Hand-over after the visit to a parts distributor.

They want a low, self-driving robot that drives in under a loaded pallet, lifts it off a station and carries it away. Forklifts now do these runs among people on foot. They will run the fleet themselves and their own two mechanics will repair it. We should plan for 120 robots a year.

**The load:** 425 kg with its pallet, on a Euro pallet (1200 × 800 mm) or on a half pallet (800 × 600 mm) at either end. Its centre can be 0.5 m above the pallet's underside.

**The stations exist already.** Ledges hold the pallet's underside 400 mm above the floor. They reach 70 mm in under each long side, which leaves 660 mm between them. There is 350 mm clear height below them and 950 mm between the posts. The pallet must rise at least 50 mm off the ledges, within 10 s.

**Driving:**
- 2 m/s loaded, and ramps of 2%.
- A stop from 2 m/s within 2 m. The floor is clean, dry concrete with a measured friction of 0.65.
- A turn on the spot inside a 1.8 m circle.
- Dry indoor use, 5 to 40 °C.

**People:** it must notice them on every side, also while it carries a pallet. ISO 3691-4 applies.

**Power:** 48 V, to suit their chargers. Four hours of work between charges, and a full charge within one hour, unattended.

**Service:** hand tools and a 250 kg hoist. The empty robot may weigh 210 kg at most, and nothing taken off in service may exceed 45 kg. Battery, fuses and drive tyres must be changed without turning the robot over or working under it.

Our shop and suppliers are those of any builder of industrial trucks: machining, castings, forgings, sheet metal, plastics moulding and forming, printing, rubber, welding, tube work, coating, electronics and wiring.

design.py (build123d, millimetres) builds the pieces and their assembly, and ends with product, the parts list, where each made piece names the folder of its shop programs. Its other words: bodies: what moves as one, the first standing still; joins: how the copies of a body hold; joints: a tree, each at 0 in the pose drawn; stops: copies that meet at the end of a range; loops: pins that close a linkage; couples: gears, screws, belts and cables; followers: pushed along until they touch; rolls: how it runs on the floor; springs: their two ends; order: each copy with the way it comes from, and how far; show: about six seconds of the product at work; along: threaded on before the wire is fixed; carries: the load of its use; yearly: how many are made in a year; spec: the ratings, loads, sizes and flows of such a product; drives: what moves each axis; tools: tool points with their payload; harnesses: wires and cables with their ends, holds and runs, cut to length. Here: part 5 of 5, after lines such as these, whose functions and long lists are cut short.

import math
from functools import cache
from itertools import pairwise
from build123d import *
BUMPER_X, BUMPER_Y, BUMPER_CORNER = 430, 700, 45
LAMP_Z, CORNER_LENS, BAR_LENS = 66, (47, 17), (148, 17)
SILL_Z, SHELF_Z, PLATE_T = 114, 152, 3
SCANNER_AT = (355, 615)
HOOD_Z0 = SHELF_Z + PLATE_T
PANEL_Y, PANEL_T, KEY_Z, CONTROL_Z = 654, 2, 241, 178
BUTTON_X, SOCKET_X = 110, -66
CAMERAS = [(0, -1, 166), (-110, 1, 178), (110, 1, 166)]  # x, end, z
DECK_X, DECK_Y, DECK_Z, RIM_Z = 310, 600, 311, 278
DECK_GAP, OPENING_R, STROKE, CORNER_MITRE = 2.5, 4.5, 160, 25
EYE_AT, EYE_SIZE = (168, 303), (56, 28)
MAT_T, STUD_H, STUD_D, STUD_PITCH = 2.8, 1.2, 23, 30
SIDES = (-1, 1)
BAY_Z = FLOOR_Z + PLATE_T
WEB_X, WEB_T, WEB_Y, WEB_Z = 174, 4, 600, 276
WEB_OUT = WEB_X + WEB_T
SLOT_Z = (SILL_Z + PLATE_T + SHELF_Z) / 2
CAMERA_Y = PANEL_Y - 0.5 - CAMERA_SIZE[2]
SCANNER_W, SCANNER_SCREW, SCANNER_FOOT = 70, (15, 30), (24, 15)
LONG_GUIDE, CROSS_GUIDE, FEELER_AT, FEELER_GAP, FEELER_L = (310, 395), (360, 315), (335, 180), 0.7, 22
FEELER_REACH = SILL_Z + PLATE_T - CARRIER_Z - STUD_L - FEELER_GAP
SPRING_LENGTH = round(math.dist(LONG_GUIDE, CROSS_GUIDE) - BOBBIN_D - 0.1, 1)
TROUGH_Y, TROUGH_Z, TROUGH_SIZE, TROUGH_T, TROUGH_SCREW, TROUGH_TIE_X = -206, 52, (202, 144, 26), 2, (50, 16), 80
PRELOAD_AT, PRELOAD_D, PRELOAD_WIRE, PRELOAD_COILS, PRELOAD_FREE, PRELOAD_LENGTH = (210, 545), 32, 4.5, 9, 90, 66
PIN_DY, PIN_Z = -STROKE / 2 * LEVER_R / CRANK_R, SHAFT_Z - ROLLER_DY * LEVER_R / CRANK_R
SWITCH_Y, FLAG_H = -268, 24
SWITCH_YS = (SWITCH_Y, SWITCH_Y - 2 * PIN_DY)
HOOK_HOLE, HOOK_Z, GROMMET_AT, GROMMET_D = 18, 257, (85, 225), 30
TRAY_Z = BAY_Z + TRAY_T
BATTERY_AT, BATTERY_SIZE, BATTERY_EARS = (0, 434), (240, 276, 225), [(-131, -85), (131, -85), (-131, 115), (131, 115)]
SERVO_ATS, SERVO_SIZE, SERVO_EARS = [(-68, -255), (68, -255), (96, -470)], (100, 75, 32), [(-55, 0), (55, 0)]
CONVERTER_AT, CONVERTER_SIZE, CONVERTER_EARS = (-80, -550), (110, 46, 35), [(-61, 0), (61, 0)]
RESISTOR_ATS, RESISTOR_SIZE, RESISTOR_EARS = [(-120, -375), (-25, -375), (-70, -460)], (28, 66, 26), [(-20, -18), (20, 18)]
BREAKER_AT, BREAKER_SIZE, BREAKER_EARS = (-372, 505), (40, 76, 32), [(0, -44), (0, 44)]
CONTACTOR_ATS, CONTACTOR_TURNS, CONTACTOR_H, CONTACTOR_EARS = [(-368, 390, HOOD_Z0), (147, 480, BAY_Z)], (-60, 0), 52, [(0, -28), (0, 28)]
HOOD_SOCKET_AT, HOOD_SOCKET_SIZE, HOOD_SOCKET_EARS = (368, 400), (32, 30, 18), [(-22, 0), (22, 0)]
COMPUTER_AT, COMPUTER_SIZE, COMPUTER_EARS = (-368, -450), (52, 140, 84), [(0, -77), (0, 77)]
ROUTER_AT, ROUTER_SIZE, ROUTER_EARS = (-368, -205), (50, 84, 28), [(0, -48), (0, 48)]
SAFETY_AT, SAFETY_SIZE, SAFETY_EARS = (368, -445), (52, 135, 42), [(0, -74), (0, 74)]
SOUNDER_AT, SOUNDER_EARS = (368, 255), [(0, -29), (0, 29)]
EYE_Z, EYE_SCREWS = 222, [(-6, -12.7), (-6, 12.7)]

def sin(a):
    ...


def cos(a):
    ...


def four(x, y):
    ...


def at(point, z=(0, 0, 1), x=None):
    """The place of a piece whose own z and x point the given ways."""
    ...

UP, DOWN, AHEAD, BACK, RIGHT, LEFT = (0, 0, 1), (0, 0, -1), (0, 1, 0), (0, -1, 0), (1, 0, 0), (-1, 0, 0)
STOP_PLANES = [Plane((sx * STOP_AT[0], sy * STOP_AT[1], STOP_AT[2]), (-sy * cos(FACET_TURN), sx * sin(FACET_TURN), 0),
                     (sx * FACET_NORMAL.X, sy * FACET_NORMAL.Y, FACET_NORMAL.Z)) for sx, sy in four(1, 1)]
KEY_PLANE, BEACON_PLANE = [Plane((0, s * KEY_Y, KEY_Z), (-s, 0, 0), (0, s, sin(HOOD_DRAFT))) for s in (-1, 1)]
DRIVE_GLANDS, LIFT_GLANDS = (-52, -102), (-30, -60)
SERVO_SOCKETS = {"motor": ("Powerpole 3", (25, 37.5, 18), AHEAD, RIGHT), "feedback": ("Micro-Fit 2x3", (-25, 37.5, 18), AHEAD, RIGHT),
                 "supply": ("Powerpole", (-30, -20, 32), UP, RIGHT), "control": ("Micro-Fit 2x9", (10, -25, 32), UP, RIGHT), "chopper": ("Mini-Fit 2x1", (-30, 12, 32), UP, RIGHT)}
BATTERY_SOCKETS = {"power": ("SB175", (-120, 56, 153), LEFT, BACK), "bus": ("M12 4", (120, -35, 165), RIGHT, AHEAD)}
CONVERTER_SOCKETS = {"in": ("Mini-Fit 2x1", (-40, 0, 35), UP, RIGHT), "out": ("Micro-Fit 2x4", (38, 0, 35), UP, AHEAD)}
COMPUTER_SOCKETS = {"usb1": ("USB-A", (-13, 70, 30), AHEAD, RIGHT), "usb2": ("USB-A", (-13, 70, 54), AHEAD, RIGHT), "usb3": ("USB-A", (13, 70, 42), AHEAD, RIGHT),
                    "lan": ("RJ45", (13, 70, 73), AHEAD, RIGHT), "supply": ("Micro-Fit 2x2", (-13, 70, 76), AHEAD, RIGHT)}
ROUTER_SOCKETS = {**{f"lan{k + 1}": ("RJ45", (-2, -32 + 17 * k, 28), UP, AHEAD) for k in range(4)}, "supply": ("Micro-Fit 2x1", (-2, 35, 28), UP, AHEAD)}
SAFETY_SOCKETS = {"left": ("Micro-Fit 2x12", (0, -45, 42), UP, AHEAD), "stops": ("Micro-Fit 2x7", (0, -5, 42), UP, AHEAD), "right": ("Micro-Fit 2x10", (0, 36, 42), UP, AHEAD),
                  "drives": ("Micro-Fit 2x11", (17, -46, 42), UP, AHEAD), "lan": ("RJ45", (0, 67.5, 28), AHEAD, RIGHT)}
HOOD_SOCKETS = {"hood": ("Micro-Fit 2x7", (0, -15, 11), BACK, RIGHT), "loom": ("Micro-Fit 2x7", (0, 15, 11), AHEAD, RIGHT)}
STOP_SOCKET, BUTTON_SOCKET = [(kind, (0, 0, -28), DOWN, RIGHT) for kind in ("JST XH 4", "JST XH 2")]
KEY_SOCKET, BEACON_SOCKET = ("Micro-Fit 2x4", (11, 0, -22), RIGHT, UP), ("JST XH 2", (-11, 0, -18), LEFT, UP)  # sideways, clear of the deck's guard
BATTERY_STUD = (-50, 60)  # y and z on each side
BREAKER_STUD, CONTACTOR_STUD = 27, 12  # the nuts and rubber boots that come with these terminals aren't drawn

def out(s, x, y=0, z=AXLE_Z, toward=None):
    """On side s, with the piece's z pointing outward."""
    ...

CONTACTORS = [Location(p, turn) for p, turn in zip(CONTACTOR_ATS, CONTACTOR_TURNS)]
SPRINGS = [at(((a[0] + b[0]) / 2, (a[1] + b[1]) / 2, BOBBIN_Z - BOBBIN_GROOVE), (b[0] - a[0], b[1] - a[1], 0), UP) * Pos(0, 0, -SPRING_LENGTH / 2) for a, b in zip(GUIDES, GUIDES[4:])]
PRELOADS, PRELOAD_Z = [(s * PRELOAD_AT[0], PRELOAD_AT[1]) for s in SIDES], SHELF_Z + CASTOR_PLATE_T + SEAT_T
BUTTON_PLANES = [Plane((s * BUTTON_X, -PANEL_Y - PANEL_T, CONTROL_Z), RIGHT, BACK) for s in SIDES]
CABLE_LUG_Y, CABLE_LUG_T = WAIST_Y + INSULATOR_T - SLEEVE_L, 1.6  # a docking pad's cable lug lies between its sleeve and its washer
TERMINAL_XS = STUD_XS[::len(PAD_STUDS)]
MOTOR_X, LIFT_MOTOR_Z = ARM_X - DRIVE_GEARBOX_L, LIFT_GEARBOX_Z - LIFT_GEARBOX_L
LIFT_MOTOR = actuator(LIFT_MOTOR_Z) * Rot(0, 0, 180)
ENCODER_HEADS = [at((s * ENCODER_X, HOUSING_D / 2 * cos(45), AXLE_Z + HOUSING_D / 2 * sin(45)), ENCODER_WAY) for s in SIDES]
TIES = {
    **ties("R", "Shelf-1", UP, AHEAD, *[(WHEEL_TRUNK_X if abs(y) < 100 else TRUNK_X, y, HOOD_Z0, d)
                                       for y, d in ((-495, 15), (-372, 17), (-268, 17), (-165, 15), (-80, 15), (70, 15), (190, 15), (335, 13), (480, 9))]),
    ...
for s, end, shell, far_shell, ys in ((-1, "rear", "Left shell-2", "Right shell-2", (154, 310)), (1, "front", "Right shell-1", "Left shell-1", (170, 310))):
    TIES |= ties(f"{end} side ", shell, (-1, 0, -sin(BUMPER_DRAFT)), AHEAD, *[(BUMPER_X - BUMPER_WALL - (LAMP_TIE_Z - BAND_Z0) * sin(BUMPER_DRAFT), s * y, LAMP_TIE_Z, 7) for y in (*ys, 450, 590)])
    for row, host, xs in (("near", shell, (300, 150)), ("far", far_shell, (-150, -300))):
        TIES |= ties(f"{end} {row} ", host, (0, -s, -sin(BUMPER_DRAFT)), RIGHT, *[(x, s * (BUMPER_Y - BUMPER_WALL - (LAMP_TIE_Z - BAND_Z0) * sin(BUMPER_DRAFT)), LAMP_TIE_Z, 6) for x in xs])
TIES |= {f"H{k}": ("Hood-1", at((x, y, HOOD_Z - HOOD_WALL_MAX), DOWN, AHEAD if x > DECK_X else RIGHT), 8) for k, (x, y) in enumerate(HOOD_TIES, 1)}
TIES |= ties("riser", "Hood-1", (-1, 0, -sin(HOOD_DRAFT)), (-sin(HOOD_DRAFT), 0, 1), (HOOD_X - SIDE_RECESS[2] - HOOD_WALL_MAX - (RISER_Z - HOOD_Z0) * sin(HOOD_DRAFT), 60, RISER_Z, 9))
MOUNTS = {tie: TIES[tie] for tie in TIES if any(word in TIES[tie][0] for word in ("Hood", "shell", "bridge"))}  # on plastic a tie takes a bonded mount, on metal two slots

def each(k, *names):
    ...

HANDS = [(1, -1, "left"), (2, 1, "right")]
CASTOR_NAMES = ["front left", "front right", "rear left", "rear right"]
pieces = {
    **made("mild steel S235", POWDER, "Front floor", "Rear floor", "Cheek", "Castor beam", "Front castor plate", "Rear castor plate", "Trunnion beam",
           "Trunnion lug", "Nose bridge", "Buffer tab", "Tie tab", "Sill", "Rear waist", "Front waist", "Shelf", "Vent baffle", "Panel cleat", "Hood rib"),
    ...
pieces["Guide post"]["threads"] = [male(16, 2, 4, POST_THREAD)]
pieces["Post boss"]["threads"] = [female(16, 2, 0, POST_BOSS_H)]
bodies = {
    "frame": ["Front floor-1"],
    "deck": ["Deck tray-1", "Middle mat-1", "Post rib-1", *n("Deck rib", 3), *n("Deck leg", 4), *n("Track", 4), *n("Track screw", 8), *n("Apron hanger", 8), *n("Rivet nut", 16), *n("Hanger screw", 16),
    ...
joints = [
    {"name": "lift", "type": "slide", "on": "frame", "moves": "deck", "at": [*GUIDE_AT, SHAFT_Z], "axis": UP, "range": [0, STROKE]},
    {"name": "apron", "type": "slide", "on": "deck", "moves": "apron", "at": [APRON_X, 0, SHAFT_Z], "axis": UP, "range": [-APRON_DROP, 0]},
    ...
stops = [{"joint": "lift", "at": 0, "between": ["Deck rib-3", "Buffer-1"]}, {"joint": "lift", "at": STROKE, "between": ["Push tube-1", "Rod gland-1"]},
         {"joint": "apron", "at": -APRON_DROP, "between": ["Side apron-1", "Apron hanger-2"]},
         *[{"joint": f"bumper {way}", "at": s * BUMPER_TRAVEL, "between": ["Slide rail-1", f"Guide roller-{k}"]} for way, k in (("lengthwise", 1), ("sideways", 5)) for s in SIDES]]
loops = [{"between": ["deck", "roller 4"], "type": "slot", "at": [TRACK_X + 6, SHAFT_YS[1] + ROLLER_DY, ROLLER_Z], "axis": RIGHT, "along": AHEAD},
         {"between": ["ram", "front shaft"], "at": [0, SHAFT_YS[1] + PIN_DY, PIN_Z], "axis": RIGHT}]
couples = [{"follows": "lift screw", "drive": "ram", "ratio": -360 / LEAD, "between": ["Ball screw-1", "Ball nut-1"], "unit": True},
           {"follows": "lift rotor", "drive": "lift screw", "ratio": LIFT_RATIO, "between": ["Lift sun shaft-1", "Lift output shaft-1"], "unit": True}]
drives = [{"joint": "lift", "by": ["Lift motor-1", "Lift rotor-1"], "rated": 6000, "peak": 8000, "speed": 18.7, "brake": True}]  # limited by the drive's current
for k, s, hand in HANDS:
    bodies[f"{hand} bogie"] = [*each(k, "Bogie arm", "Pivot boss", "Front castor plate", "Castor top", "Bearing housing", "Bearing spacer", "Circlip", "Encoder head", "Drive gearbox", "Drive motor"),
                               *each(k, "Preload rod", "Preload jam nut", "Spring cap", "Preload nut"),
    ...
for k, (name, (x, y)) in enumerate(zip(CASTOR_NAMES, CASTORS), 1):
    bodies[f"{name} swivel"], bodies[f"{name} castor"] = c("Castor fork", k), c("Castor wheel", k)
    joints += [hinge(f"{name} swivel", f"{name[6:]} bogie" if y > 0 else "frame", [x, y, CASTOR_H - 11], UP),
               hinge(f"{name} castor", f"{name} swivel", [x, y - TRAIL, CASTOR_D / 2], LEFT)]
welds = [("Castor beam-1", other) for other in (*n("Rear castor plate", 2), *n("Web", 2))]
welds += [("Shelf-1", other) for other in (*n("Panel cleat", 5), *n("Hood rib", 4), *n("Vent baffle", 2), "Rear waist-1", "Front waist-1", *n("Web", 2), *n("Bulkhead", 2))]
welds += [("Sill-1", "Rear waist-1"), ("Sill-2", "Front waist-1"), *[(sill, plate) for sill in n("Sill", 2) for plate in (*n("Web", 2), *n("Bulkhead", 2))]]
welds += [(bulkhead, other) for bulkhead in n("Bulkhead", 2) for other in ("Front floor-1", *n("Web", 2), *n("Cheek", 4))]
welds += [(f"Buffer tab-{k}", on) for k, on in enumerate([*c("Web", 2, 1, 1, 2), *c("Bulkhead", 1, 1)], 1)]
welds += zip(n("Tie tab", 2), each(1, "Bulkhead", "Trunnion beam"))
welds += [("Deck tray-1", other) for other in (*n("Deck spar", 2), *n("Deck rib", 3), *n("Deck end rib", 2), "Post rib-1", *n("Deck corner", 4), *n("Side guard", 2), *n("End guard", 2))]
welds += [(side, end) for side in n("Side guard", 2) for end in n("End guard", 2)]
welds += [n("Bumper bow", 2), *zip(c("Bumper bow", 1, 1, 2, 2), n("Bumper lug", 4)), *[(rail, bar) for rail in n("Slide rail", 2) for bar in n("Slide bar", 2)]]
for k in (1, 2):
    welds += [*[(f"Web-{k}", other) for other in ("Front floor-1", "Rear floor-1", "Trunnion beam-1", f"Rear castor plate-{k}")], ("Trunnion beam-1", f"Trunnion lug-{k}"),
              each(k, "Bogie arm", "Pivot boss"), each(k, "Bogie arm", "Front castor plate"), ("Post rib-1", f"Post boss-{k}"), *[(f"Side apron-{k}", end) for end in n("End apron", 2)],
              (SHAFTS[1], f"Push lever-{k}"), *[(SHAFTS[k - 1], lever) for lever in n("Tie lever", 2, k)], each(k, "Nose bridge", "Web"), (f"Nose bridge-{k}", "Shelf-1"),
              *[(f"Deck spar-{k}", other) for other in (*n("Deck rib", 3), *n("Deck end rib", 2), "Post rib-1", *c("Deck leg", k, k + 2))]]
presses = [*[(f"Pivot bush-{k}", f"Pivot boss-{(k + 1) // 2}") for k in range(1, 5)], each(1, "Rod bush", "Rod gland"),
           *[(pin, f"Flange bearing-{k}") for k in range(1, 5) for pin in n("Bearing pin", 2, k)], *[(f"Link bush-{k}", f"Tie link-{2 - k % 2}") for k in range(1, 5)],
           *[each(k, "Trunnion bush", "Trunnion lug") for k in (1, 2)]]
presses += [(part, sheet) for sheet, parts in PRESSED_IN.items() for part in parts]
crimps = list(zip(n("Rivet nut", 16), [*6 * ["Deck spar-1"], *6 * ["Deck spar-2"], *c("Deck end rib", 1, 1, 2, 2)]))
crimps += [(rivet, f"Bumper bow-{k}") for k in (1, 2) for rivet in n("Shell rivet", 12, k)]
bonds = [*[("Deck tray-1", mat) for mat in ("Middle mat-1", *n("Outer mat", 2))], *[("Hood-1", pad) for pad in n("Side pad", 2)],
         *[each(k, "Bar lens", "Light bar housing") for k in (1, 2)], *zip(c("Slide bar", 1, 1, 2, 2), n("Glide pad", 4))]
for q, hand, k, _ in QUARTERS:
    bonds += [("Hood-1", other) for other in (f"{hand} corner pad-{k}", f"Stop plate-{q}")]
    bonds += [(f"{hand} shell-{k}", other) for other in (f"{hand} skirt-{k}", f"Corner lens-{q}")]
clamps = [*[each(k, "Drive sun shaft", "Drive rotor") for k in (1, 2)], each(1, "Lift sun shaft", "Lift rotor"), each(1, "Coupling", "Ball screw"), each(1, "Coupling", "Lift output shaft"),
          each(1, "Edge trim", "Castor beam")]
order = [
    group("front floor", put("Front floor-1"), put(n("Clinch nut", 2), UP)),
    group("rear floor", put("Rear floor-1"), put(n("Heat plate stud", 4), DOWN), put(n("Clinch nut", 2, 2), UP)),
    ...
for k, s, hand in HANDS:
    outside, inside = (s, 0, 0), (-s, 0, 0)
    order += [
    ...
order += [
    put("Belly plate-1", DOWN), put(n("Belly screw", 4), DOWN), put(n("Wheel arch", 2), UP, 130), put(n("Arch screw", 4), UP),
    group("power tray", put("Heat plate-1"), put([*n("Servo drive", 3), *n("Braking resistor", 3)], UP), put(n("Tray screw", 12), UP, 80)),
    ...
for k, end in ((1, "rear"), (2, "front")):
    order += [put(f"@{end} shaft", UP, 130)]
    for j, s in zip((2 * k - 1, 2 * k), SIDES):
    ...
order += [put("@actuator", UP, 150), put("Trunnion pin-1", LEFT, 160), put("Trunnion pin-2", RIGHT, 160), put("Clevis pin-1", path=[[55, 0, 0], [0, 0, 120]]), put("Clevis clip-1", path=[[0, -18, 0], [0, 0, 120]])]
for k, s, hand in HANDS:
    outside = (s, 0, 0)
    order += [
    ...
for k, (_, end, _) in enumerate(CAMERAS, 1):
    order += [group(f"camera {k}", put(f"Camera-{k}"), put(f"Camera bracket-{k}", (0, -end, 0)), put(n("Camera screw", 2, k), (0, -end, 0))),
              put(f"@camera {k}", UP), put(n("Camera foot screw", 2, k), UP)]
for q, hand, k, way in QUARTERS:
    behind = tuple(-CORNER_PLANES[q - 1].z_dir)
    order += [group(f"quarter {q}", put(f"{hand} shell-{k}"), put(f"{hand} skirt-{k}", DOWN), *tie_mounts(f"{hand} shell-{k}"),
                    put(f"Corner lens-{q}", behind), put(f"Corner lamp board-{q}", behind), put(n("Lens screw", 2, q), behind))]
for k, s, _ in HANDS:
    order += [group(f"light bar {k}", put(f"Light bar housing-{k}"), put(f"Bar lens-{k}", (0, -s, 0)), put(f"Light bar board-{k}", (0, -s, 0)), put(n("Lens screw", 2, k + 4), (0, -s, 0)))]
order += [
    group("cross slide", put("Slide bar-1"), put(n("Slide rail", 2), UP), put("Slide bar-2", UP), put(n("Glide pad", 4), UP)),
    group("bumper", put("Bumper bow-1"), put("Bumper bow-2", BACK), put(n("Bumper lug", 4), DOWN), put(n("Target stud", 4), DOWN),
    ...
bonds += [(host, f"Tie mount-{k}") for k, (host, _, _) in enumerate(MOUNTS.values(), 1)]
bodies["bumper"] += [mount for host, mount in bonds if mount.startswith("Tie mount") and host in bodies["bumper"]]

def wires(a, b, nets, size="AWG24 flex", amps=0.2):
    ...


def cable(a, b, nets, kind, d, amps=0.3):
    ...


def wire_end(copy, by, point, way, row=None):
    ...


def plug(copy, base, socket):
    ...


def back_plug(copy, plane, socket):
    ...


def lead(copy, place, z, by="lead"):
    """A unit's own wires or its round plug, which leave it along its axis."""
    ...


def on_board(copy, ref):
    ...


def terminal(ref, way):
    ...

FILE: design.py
def trunk(row, last, first=1):
    """A braided bundle, pulled straight from tie to tie."""
    via = [f"{row}{first}"]
    for k in range(first + 1, last + 1):
        via += [math.ceil(1.01 * (TIES[f"{row}{k}"][1].position - TIES[via[-1]][1].position).length), f"{row}{k}"]
    return {"via": via, "cover": "braid"}


def harness(name, ends, runs, wire_list=(), cable_list=(), after="Battery nut-1", **other_holds):
    used = [stop for run in runs for stop in (run["via"] if isinstance(run, dict) else run)]
    mounts = {tie: f"Tie mount-{k}" for k, tie in enumerate(MOUNTS, 1)}
    holds = {tie: {"tie": mounts.get(tie, host), "at": tuple((place * Pos(0, 0, (5.3 if tie in mounts else 0.5) + bundle / 2)).position), "along": tuple(Plane(place).x_dir)}
             for tie, (host, place, bundle) in TIES.items() if tie in used}
    return {"name": name, "after": after, "ends": ends, "holds": holds | other_holds, "runs": runs, "wires": sum(wire_list, []), "cables": list(cable_list)}


HEAVY, FEED_WIRE, DRIVE_WIRE = "16 mm2 silicone", "AWG12 silicone", "2.5 mm2 silicone"  # good for 100, 38 and 32 A
CHARGE_AMPS = 53  # 40 Ah in 45 minutes
PAIR, SEVEN, SUPPLY, BUS, FLEX_4 = ("2x0.14 cable", 3), ("7x0.14 cable", 4.4), ("2x0.5 cable", 4.7), ("4x0.25 cable, twisted pairs", 4.6), ("4x0.14 robot cable", 3.3)
SENSOR_3, SENSOR_4, CAN, LAN, USB = ("3x0.14 cable", 3), ("4x0.14 cable", 3.3), ("2x0.22 twisted pair cable", 3.4), ("slim Cat6 patch cable", 3.8), ("USB cable", 4, 0.4)
AXES = ["left", "right", "lift"]
SERVOS = [(f"Servo drive-{k}", (*p, TRAY_Z)) for k, p in enumerate(SERVO_ATS, 1)]


def breaker_stud(t, way):
    return wire_end("Main breaker-1", "ring M6", (BREAKER_AT[0], BREAKER_AT[1] + t * BREAKER_STUD, HOOD_Z0 + BREAKER_SIZE[2]), way, UP)


def contactor_stud(k, t, way, above=0):
    return wire_end(f"Contactor-{k}", "ring M6", (CONTACTORS[k - 1] * Pos(0, t * CONTACTOR_STUD, CONTACTOR_H + above)).position, way, UP)


def pad_stud(k, s):
    return wire_end(f"Pad sleeve-{k}", "ring M6", (TERMINAL_XS[k - 1], CABLE_LUG_Y, SLOT_Z), (-s, 0, 0), BACK)


def socket_poles(above):
    return wire_end("Charge socket-1", "solder", (SOCKET_X, 20 - PANEL_Y - PANEL_T, CONTROL_Z + above), AHEAD, RIGHT)


def battery_stud(s):
    return wire_end("Battery-1", "ring M6", (s * (BATTERY_SIZE[0] / 2 + 6), BATTERY_AT[1] + BATTERY_STUD[0], BAY_Z + BATTERY_STUD[1]), AHEAD, (s, 0, 0))


harnesses = [
    harness("Battery", {"pack": plug("Battery-1", (*BATTERY_AT, BAY_Z), BATTERY_SOCKETS["power"]), "breaker in": breaker_stud(1, RIGHT), "minus": terminal("J1", (cos(80), sin(80), 0))},
            [["pack", 200, "breaker in"], ["pack", 240, (-280, 445, 187), (-330, 395, 180), "E1", 56, "minus"]],
            [wires("pack", "breaker in", "PACK+", HEAVY, 45), wires("pack", "minus", "GND", HEAVY, 45)]),
    harness("Contactor link", {"breaker out": breaker_stud(-1, BACK), "contactor in": contactor_stud(1, 1, AHEAD)},
            [["breaker out", 68, "contactor in"]], [wires("breaker out", "contactor in", "B+", HEAVY, 45)]),
    harness("Fuse link", {"tap": contactor_stud(1, 1, BACK, CABLE_LUG_T), "plus": terminal("J2", AHEAD)}, [["tap", 105, "plus"]], [wires("tap", "plus", "B+", "10 mm2 silicone", 20)]),
    harness("Motor link", {"contactor out": contactor_stud(1, -1, BACK), "switched": terminal("J3", AHEAD)},
            [["contactor out", 165, (-389, 300, 198), "switched"]], [wires("contactor out", "switched", "M+", HEAVY, 42)]),
    harness("Feeds", {
        **{f"{name} feed": {**on_board("Power board-1", f"J{k}"), "keyed": "label"} for k, name in enumerate((*AXES, "converter", "socket"), 4)},
        **{f"{axis} supply": plug(*unit, SERVO_SOCKETS["supply"]) for axis, unit in zip(AXES, SERVOS)},
        "converter in": plug("Converter-1", (*CONVERTER_AT, BAY_Z), CONVERTER_SOCKETS["in"]), "socket": socket_poles(-4),
    }, [
        *[{"via": [f"{name} feed", 0, (-354, y, 214), (-330, y, 214), (-314, y - 8, 187), "K1"], "dressed": True}  # bent down to pass under the apron
          for name, y in (("left", 175), ("right", 197), ("lift", 218), ("converter", 258), ("socket", 279))],
        {"via": ["K1", 0, (-WEB_X, *GROMMET_AT), (-120, 45, 215), (-105, -50, 172), "M1"], "cover": "braid", "dressed": True},
        {"via": ["M1", 0, (-125, -215, 125), "N1"], "cover": "braid", "dressed": True}, trunk("N", 2),
        ["M1", 185, (-100, -250, 125), "left supply"], ["M1", 250, (-60, -215, 130), (20, -265, 115), "right supply"], ["N2", 290, (-100, -470, 112), (40, -490, 112), "lift supply"],
        ["N2", 170, (-130, -520, 108), "converter in"], ["N2", 155, (-115, -490, 118), "Q1"],
        {"via": ["Q1", 0, (-105, -508, 204), (-100, -542, 204), (-66, -590, 174), "socket"], "dressed": True},  # over the edge trim and under the apron
    ], [
        *[wires(f"{axis} feed", f"{axis} supply", f"GND M{k}+", *size) for k, (axis, size) in enumerate(zip(AXES, ((FEED_WIRE, 16), (FEED_WIRE, 16), ("AWG16 silicone", 9))), 1)],
        wires("converter feed", "converter in", "GND AUX+", "1 mm2 silicone", 3.5), wires("socket feed", "socket", "GND SOCKET+", FEED_WIRE, 20),
    ]),
    harness("Plus pad", {"plus pad": pad_stud(2, 1), "dock in": contactor_stud(2, 1, AHEAD)}, [["plus pad", 125, (135, 575, 128), "dock in"]], [wires("plus pad", "dock in", "PAD+", HEAVY, CHARGE_AMPS)]),
    harness("Charge link", {"dock out": contactor_stud(2, -1, BACK), "plus stud": battery_stud(1)}, [["dock out", 68, "plus stud"]], [wires("dock out", "plus stud", "CHG+", HEAVY, CHARGE_AMPS)]),
    harness("Minus pad", {"minus pad": pad_stud(1, -1), "minus stud": battery_stud(-1)}, [["minus pad", 225, (-135, 575, 128), "minus stud"]], [wires("minus pad", "minus stud", "GND", HEAVY, CHARGE_AMPS)]),
]

# For each axis: its motor, that motor's place, half width and glands, and the ways of its resistor, motor and feedback leads
MOTOR_LEADS = [
    ("Drive motor-1", out(-1, MOTOR_X), 40, DRIVE_GLANDS, [145, (-122, -300, 90), (-115, -260, 102)], [186, (-62, -127, 80)], [186, (-66, -127, 56)]),
    ("Drive motor-2", out(1, MOTOR_X), 40, DRIVE_GLANDS, [170, (-10, -290, 105), (15, -255, 105)], [178, (104, -127, 70)], [180, (32, -127, 70)]),
    ("Lift motor-1", LIFT_MOTOR, 30, LIFT_GLANDS, [200, (-55, -405, 80), (30, -440, 102)], [245, (115, -315, 135), (121, -370, 62)], [215, (85, -340, 145), (75, -375, 66)]),
]
for k, (axis, unit, (copy, place, half, glands, *ways)) in enumerate(zip(AXES, SERVOS, MOTOR_LEADS), 1):
    resistor, chopper, phases, winding, feedback, encoder = [f"{axis} {name}" for name in ("resistor", "chopper", "phases", "winding", "feedback", "encoder")]
    power_gland, signal_gland = [lead(copy, place * at((0, 0, z), LEFT), half + 8) for z in glands]
    harnesses += [
        harness(f"Resistor, {axis}", {resistor: lead(f"Braking resistor-{k}", at((*RESISTOR_ATS[k - 1], TRAY_Z + RESISTOR_SIZE[2] / 2), AHEAD), RESISTOR_SIZE[1] / 2),
                                      chopper: plug(*unit, SERVO_SOCKETS["chopper"])}, [[resistor, *ways[0], chopper]], [wires(resistor, chopper, f"DUMP{k}_A DUMP{k}_B", "AWG16 silicone", 5)]),
        harness(f"Motor, {axis}", {winding: power_gland, phases: plug(*unit, SERVO_SOCKETS["motor"])}, [{"via": [winding, *ways[1], phases], "cover": "orange braid"}],
                [wires(winding, phases, f"U{k} V{k} W{k}", DRIVE_WIRE, 19)]),
        harness(f"Feedback, {axis}", {encoder: signal_gland, feedback: plug(*unit, SERVO_SOCKETS["feedback"])}, [[encoder, *ways[2], feedback]],
                cable_list=[cable(encoder, feedback, f"ENC{k}+ ENC{k}_GND DATA{k}_P DATA{k}_N BRAKE{k}_A BRAKE{k}_B", "6x0.14 screened robot cable, twisted pairs", 4.6, 0.5)]),
    ]

harnesses += [
    harness("Computer LAN", {"computer lan": plug("Computer-1", (*COMPUTER_AT, HOOD_Z0), COMPUTER_SOCKETS["lan"]), "router lan1": plug("Router-1", (*ROUTER_AT, HOOD_Z0), ROUTER_SOCKETS["lan1"])},
            [["computer lan", 145, "router lan1"]], cable_list=[cable("computer lan", "router lan1", "", *LAN)]),
    harness("Control", {
        **{f"safety {name}": plug("Safety controller-1", (*SAFETY_AT, HOOD_Z0), socket) for name, socket in SAFETY_SOCKETS.items()},
        **{f"computer {name}": plug("Computer-1", (*COMPUTER_AT, HOOD_Z0), socket) for name, socket in COMPUTER_SOCKETS.items() if name != "lan"},
        **{f"router {name}": plug("Router-1", (*ROUTER_AT, HOOD_Z0), socket) for name, socket in ROUTER_SOCKETS.items() if name != "lan1"},
        **{f"{axis} drive": {**plug(*unit, SERVO_SOCKETS["control"]), "keyed": "label"} for axis, unit in zip(AXES, SERVOS)},
        "converter": plug("Converter-1", (*CONVERTER_AT, BAY_Z), CONVERTER_SOCKETS["out"]), "bms": plug("Battery-1", (*BATTERY_AT, BAY_Z), BATTERY_SOCKETS["bus"]),
        "io bus": on_board("IO board-1", "J1"), "io field": on_board("IO board-1", "J2"),
        "hood": plug("Hood socket-1", (*HOOD_SOCKET_AT, HOOD_Z0), HOOD_SOCKETS["loom"]), "rescue": socket_poles(5),
        **{f"bumper {k}": lead(f"Bumper switch-{k}", Pos(x, y, SILL_Z + PLATE_T), FEELER_L - FEELER_REACH) for k, (x, y) in enumerate(four(*FEELER_AT), 1)},
        **{f"pallet {k}": lead(f"Pallet sensor-{k}", Pos(s * (WEB_OUT + 6), t * EYE_AT[1], EYE_Z), -16.5, "M8 3") for k, (t, s) in enumerate([(t, s) for t in SIDES for s in SIDES], 1)},
        **{f"camera {k}": wire_end(f"Camera-{k}", "USB-C", (x, end * CAMERA_Y, z), (0, -end, 0), RIGHT) for k, (x, end, z) in enumerate(CAMERAS, 1)},
        **{name: value for k, s, _ in HANDS for name, value in {
            f"head {k}": lead(f"Encoder head-{k}", ENCODER_HEADS[k - 1], 12),
            f"limit {k}": lead(f"Lift switch-{k}", out(s, WEB_OUT, SWITCH_YS[k - 1], PIN_Z + FLAG_H), 15, "M8 3"),
            f"button {k}": back_plug(f"Push button-{k}", BUTTON_PLANES[k - 1], BUTTON_SOCKET),
            f"coil {k}": lead(f"Contactor-{k}", at(Vector(CONTACTOR_ATS[k - 1]) + (0, 0, 25 if s > 0 else 14), AHEAD), 22),
            **{f"{name} {k}": lead(f"Scanner-{k}", at((s * 358, s * SCANNER_AT[1], z), (0, -s, 0)), SCANNER_W / 2, by) for name, z, by in (("scanner", 172, "M8 8"), ("scanner lan", 188, "M8 4"))}}.items()},
        "sounder": wire_end("Sounder-1", "lead", (SOUNDER_AT[0] - 23, SOUNDER_AT[1], HOOD_Z0 + 21), LEFT),
    }, [
        trunk("F", 4), trunk("L", 9), trunk("B", 4), trunk("R", 9), trunk("P", 2),
        *[{"via": via, "cover": "braid", "dressed": True} for via in (["F1", 150, (-312, 572, 170), "L9"], ["B4", 181, (290, -542, 172), "R1"])],
        *[{"via": via, "cover": "braid"} for via in (["L1", 200, (-290, -534, 172), "B1"], ["B2", 225, (10, -545, 120), (10, -510, 55), "P1"],
                                                    ["safety left", 150, (370, -520, 228), (362, -542, 185), "S1", 156, "B4"])],
        ["safety stops", 140, (345, -445, 228), "R1"], ["safety right", 130, (345, -415, 228), "R2"], ["safety lan", 100, (346, -335, 195), "R2"],
        ["safety drives", 165, (385, -525, 226), (372, -548, 185), "S1"], ["io bus", 135, (345, -305, 205), "R3"], ["io field", 130, (345, -225, 208), "R3"],
        ["computer usb1", 105, "L3"], ["computer usb2", 115, "L3"], ["computer usb3", 85, (-340, -335, 190), "L2"], ["computer supply", 145, (-350, -330, 218), "L2"],
        ["router lan2", 135, (-350, -228, 228), "L3"], ["router lan3", 150, (-345, -212, 230), "L3"], ["router lan4", 165, (-342, -196, 230), "L3"], ["router supply", 155, (-342, -178, 205), "L3"],
        ["converter", 145, (-10, -555, 130), "B2"], ["coil 1", 125, "L9"], ["hood", 170, (350, 450, 168), (330, 410, 178), "R8"], ["rescue", 120, "B2"],
        ["left drive", 170, (-35, -295, 92), (22, -318, 62), "P2"], ["right drive", 145, (62, -305, 92), "P2"], ["lift drive", 180, (70, -520, 92), (20, -510, 60), "P1"],
        ["bumper 1", 155, (300, 180, 142), (292, 160, 160), (315, 150, 172), "R7"], ["bumper 2", 155, (-300, 180, 142), (-292, 160, 160), (-315, 150, 172), "L7"],
        ["bumper 3", 165, (-300, -182, 142), (-294, -205, 162), "L3"], ["bumper 4", 155, (300, -185, 140), (292, -228, 150), "R3"],
        ["pallet 1", 56, "left web 1", 210, (-250, -215, 178), "L3"], ["pallet 2", 56, "right web 1", 195, (250, -222, 172), "R3"],
        ["pallet 3", 58, "left web 2", 205, (-250, 395, 182), "L8"], ["pallet 4", 58, "right web 2", 205, (250, 395, 182), "R8"],
        ["limit 1", 180, (-236, -240, 198), (-280, -215, 188), "L3"], ["limit 2", 190, (280, -175, 185), "R3"], ["bms", 230, (280, 410, 192), "R8"],
        ["head 1", 270, (-285, 120, 180), (-290, 215, 180), "L7"], ["head 2", 270, (285, 120, 180), (290, 215, 180), "R7"], ["sounder", 80, (330, 235, 182), "R7"],
        ["scanner 1", 160, (-335, -525, 176), "L1"], ["scanner lan 1", 100, (-335, -525, 186), "L1"], ["scanner 2", 85, "R9"], ["scanner lan 2", 90, "R9"],
        ["camera 1", 105, "B2"], ["camera 2", 76, "F2"], ["camera 3", 70, "F4"], ["coil 2", 135, (160, 540, 95), "D1", 270, (172, 460, 160), (215, 430, 180), (295, 410, 180), "R8"],
        ["button 1", 130, "B2"], ["button 2", 130, "B4"],
    ], [
        wires("rescue", "hood", "RESCUE+", amps=1), wires("rescue", "converter", "GND", amps=1), *[wires(*pair, "RELEASE+", amps=1) for pair in pairwise(("hood", "right drive", "left drive"))],
    ], [
        *[cable("converter", unit, "+24V GND", *SUPPLY, amps) for unit, amps in (("computer supply", 1.5), ("router supply", 0.3), ("io bus", 3.5))],
        cable("io bus", "safety stops", "+24VS GND", *PAIR, 0.9), cable("io bus", "hood", "+24VF BEACON", *PAIR), cable("io bus", "sounder", "+24VF SOUNDER", *PAIR),
        *[cable("safety drives", f"{side} drive", f"STO_A{k} STO_B{k} SS1_{k} GND TACHO_AP{k} TACHO_AN{k} TACHO_BP{k} TACHO_BN{k}", "8x0.14 cable, twisted pairs", 4.9, 0.2) for k, _, side in HANDS],
        cable("safety drives", "lift drive", "STO_A3 STO_B3 SS1_3 GND", *SENSOR_4),
        *[cable(*pair, "+24VD GND CANH CANL", *BUS, 0.6 * (3 - k)) for k, pair in enumerate(pairwise(("io bus", "lift drive", "right drive", "left drive")))],
        cable("left drive", "computer supply", "CANH CANL", *CAN), cable("hood", "bms", "WAKE_A WAKE_B", *PAIR), cable("io bus", "bms", "CANH CANL", *CAN),
        cable("safety stops", "coil 1", "COIL1 GND MIRROR_A MIRROR_B", *SENSOR_4), cable("io field", "coil 2", "+24VF COIL2 GND DOCKED", *SENSOR_4),
        cable("safety stops", "hood", "STOP0_A STOP0_B STOP4_A STOP4_B +24VS KEY_A KEY_B", *SEVEN), *[cable("safety left", f"button {k}", f"+24VS BUTTON{k}", *PAIR) for k in (1, 2)],
        *[cable(f"safety {side}", f"bumper {k}", f"+24VS BUMP{k}_A GND BUMP{k}_B", *SENSOR_4) for k, side in enumerate(("right", "left", "left", "right"), 1)],
        *[cable("io field", f"pallet {k}", f"+24VF GND PALLET{k}", *SENSOR_3) for k in range(1, 5)],
        *[lead for k, _, side in HANDS for lead in (
            cable("io field", f"limit {k}", f"+24VF GND LIMIT{k}", *SENSOR_3), cable(f"safety {side}", f"head {k}", f"+24VS SPEED{k}_A GND SPEED{k}_B", *FLEX_4),
            cable(f"safety {side}", f"scanner {k}", f"+24VS OSSD{k}_A GND OSSD{k}_B CASE{k}_A1 CASE{k}_A2 CASE{k}_B1 CASE{k}_B2", "8x0.14 cable", 4.9),
            cable(f"router lan{k + 1}", f"scanner lan {k}", "", *LAN))],
        cable("router lan4", "safety lan", "", *LAN), *[cable(f"computer usb{port}", f"camera {k}", "", *USB) for k, port in enumerate((3, 1, 2), 1)],
    ]),
    # The hood carries its own harness. Its one lead is long enough to be plugged in while the hood is held clear of the deck.
    harness("Hood", {
        "chassis": {**plug("Hood socket-1", (*HOOD_SOCKET_AT, HOOD_Z0), HOOD_SOCKETS["hood"]), "after": "@hood"},
        **{f"stop {k}": back_plug(f"Stop contact block-{k}", p, STOP_SOCKET) for k, p in enumerate(STOP_PLANES, 1)},
        "key": back_plug("Key switch-1", KEY_PLANE, KEY_SOCKET), "beacon": back_plug("Front lamp-1", BEACON_PLANE, BEACON_SOCKET),
    }, [
        {"via": ["chassis", 395, (370, 330, 176), (385, 255, 212), (380, 170, 182), (374, 85, 186), "riser1"], "cover": "braid"},
        *[["riser1", length, (372, y, 255), tie] for length, y, tie in ((215, 25, "H5"), (210, 95, "H6"))], trunk("H", 5, 3), trunk("H", 7, 6),
        *[run for s, far, centre, near, side, far_stop, near_stop, middle in ((-1, "H1", "H10", "H2", "H3", "stop 3", "stop 4", "key"), (1, "H9", "H11", "H8", "H7", "stop 2", "stop 1", "beacon")) for run in (
            [side, 305, (367, s * 565, 254), (356, s * 592, 250), (318, s * 610, 248), (240, s * 646, 256), near], [near, 180, centre, 180, far],
            [side, 175, (368, s * 560, 230), (338, s * 595, 212), near_stop], [far, 195, (-250, s * 645, 240), (-315, s * 612, 212), far_stop],
            [near, 170, (80, s * 638, 243), middle])],
    ], cable_list=[
        *[cable(*pair, f"STOP{k}_A STOP{k}_B", *PAIR) for k, pair in enumerate(pairwise(("chassis", "stop 1", "stop 2", "stop 3", "stop 4", "chassis")))],
        cable("chassis", "key", "+24VS KEY_A KEY_B WAKE_A WAKE_B RESCUE+ RELEASE+", *SEVEN, 1), cable("chassis", "beacon", "+24VF BEACON", *PAIR),
    ], after="Panel nut-2"),
    harness("Lamps", {
        "io lamps": on_board("IO board-1", "J3"),
        **{f"corner {k}": on_board(f"Corner lamp board-{k}", "J1") for k in range(1, 5)}, **{f"bar {k}": on_board(f"Light bar board-{k}", "J1") for k in (1, 2)},
    }, [
        {"via": ["io lamps", 140, (360, -190, 205), (318, -198, 182), "tongue1", 120, (210, -201, 160), "drop1"], "cover": "braid"},
        {"via": ["drop1", 128, (190, -201, 85), (220, -205, 62), "trough"], "cover": "braid"},
        ["trough", 215, (320, -180, 60), (385, -205, 62), "rear side 1"], ["trough", 240, (315, -245, 60), (385, -250, 62), "rear side 2"],
        *[run for s, end, bridge_tie, bar, near, far in ((-1, "rear", "bridge1", 1, 4, 3), (1, "front", "bridge2", 2, 1, 2)) for run in (
            [bridge_tie, 142 + 8 * s, (394, s * 98, LAMP_Z), f"{end} side 1"], trunk(f"{end} side ", 4, 3 - bar),
            [f"{end} side 4", 175, (385, s * 640, 62), (345, s * 680, 64), f"{end} near 1"], trunk(f"{end} near ", 2), trunk(f"{end} far ", 2),
            [f"{end} near 2", 330, (85, s * 660, 62), (0, s * 655, 56), (-85, s * 660, 62), f"{end} far 1"],
            [f"{end} side 4", 115, (382, s * 636, 64), f"corner {near}"], [f"{end} near 2", 185, (85, s * 655, 68), (20, s * 645, 68), f"bar {bar}"],
            [f"{end} far 2", 110, (-370, s * 655, LAMP_Z), f"corner {far}"])],
        trunk("bridge", 2),
    ], cable_list=[cable("io lamps", lamp, f"+24VL {side}_R>RED {side}_G>GREEN {side}_B>BLUE", *FLEX_4, 0.05)
                   for lamp, side in (("corner 1", "RIGHT"), ("corner 4", "RIGHT"), ("bar 1", "REAR"), ("corner 2", "LEFT"), ("corner 3", "LEFT"), ("bar 2", "FRONT"))],
        trough={"tie": "Cable trough-1", "at": (WEB_OUT + TROUGH_TIE_X, TROUGH_Y, TROUGH_Z + TROUGH_T + 5.5), "along": RIGHT}),
]

product = {
    "name": "GoPal 400 pallet transport robot",
    "yearly": 120,
    "pieces": pieces,
    "bodies": bodies,
    "joins": [[*pair, how] for how, pairs in (("weld", welds), ("press", presses), ("crimp", crimps), ("glue", bonds), ("clamp", clamps),
                                              ("overmould", [each(k, "Tyre", "Wheel centre") for k in (1, 2)]),
                                              ("snap", [each(1, "Grommet", "Web"), *[each(k, "Circlip", "Bearing housing") for k in (1, 2)]])) for pair in pairs],  # circlips go in with pliers
    "joints": joints,
    "stops": stops,
    "followers": [{"joint": "apron", "between": ["End apron-2", "Hood rib-1"], "toward": -1}],
    "loops": loops,
    "couples": couples,
    "drives": drives,
    "springs": [*[{"copy": f"Bumper spring-{k}", "from": ["frame", tuple(place.position)], "to": ["bumper", tuple((place * Pos(0, 0, SPRING_LENGTH)).position)]} for k, place in enumerate(SPRINGS, 1)],
                *[{"copy": f"Bogie spring-{k}", "from": ["frame", (*PRELOADS[k - 1], PRELOAD_Z)], "to": [f"{hand} bogie", (*PRELOADS[k - 1], PRELOAD_Z + PRELOAD_LENGTH)]} for k, _, hand in HANDS]],
    "rolls": {"along": AHEAD, "wheels": [*[[f"{hand} wheel", f"Tyre-{k}"] for k, _, hand in HANDS], *[[f"{name} castor", f"Castor wheel-{k}"] for k, name in enumerate(CASTOR_NAMES, 1)]]},
    "tools": [{"on": "Middle mat-1", "at": [0, 0, DECK_Z + MAT_T + STUD_H], "payload_kg": 425}],
    "carries": [{"on": ["Middle mat-1"], "newtons": 4170}],  # a pallet with cross boards lies on all three mats, a plain Euro pallet on the middle one alone
    "harnesses": harnesses,
    "order": order,
    "show": [{"move": {"roll": 500}, "seconds": 1.3}, {"light": True, "seconds": 0.3}, {"move": {"lift": STROKE}, "seconds": 1.8},
             {"move": {"roll": 400, **{f"{name} swivel": 180 for name in CASTOR_NAMES}}, "seconds": 0.6}, {"move": {"roll": 0}, "seconds": 1.1}, {"move": {"lift": 0}, "seconds": 1.5}],
    "spec": {"size": [2 * BUMPER_X, 2 * BUMPER_Y, DECK_Z + MAT_T + STUD_H], "grams": 175000, "volts": 48},
}
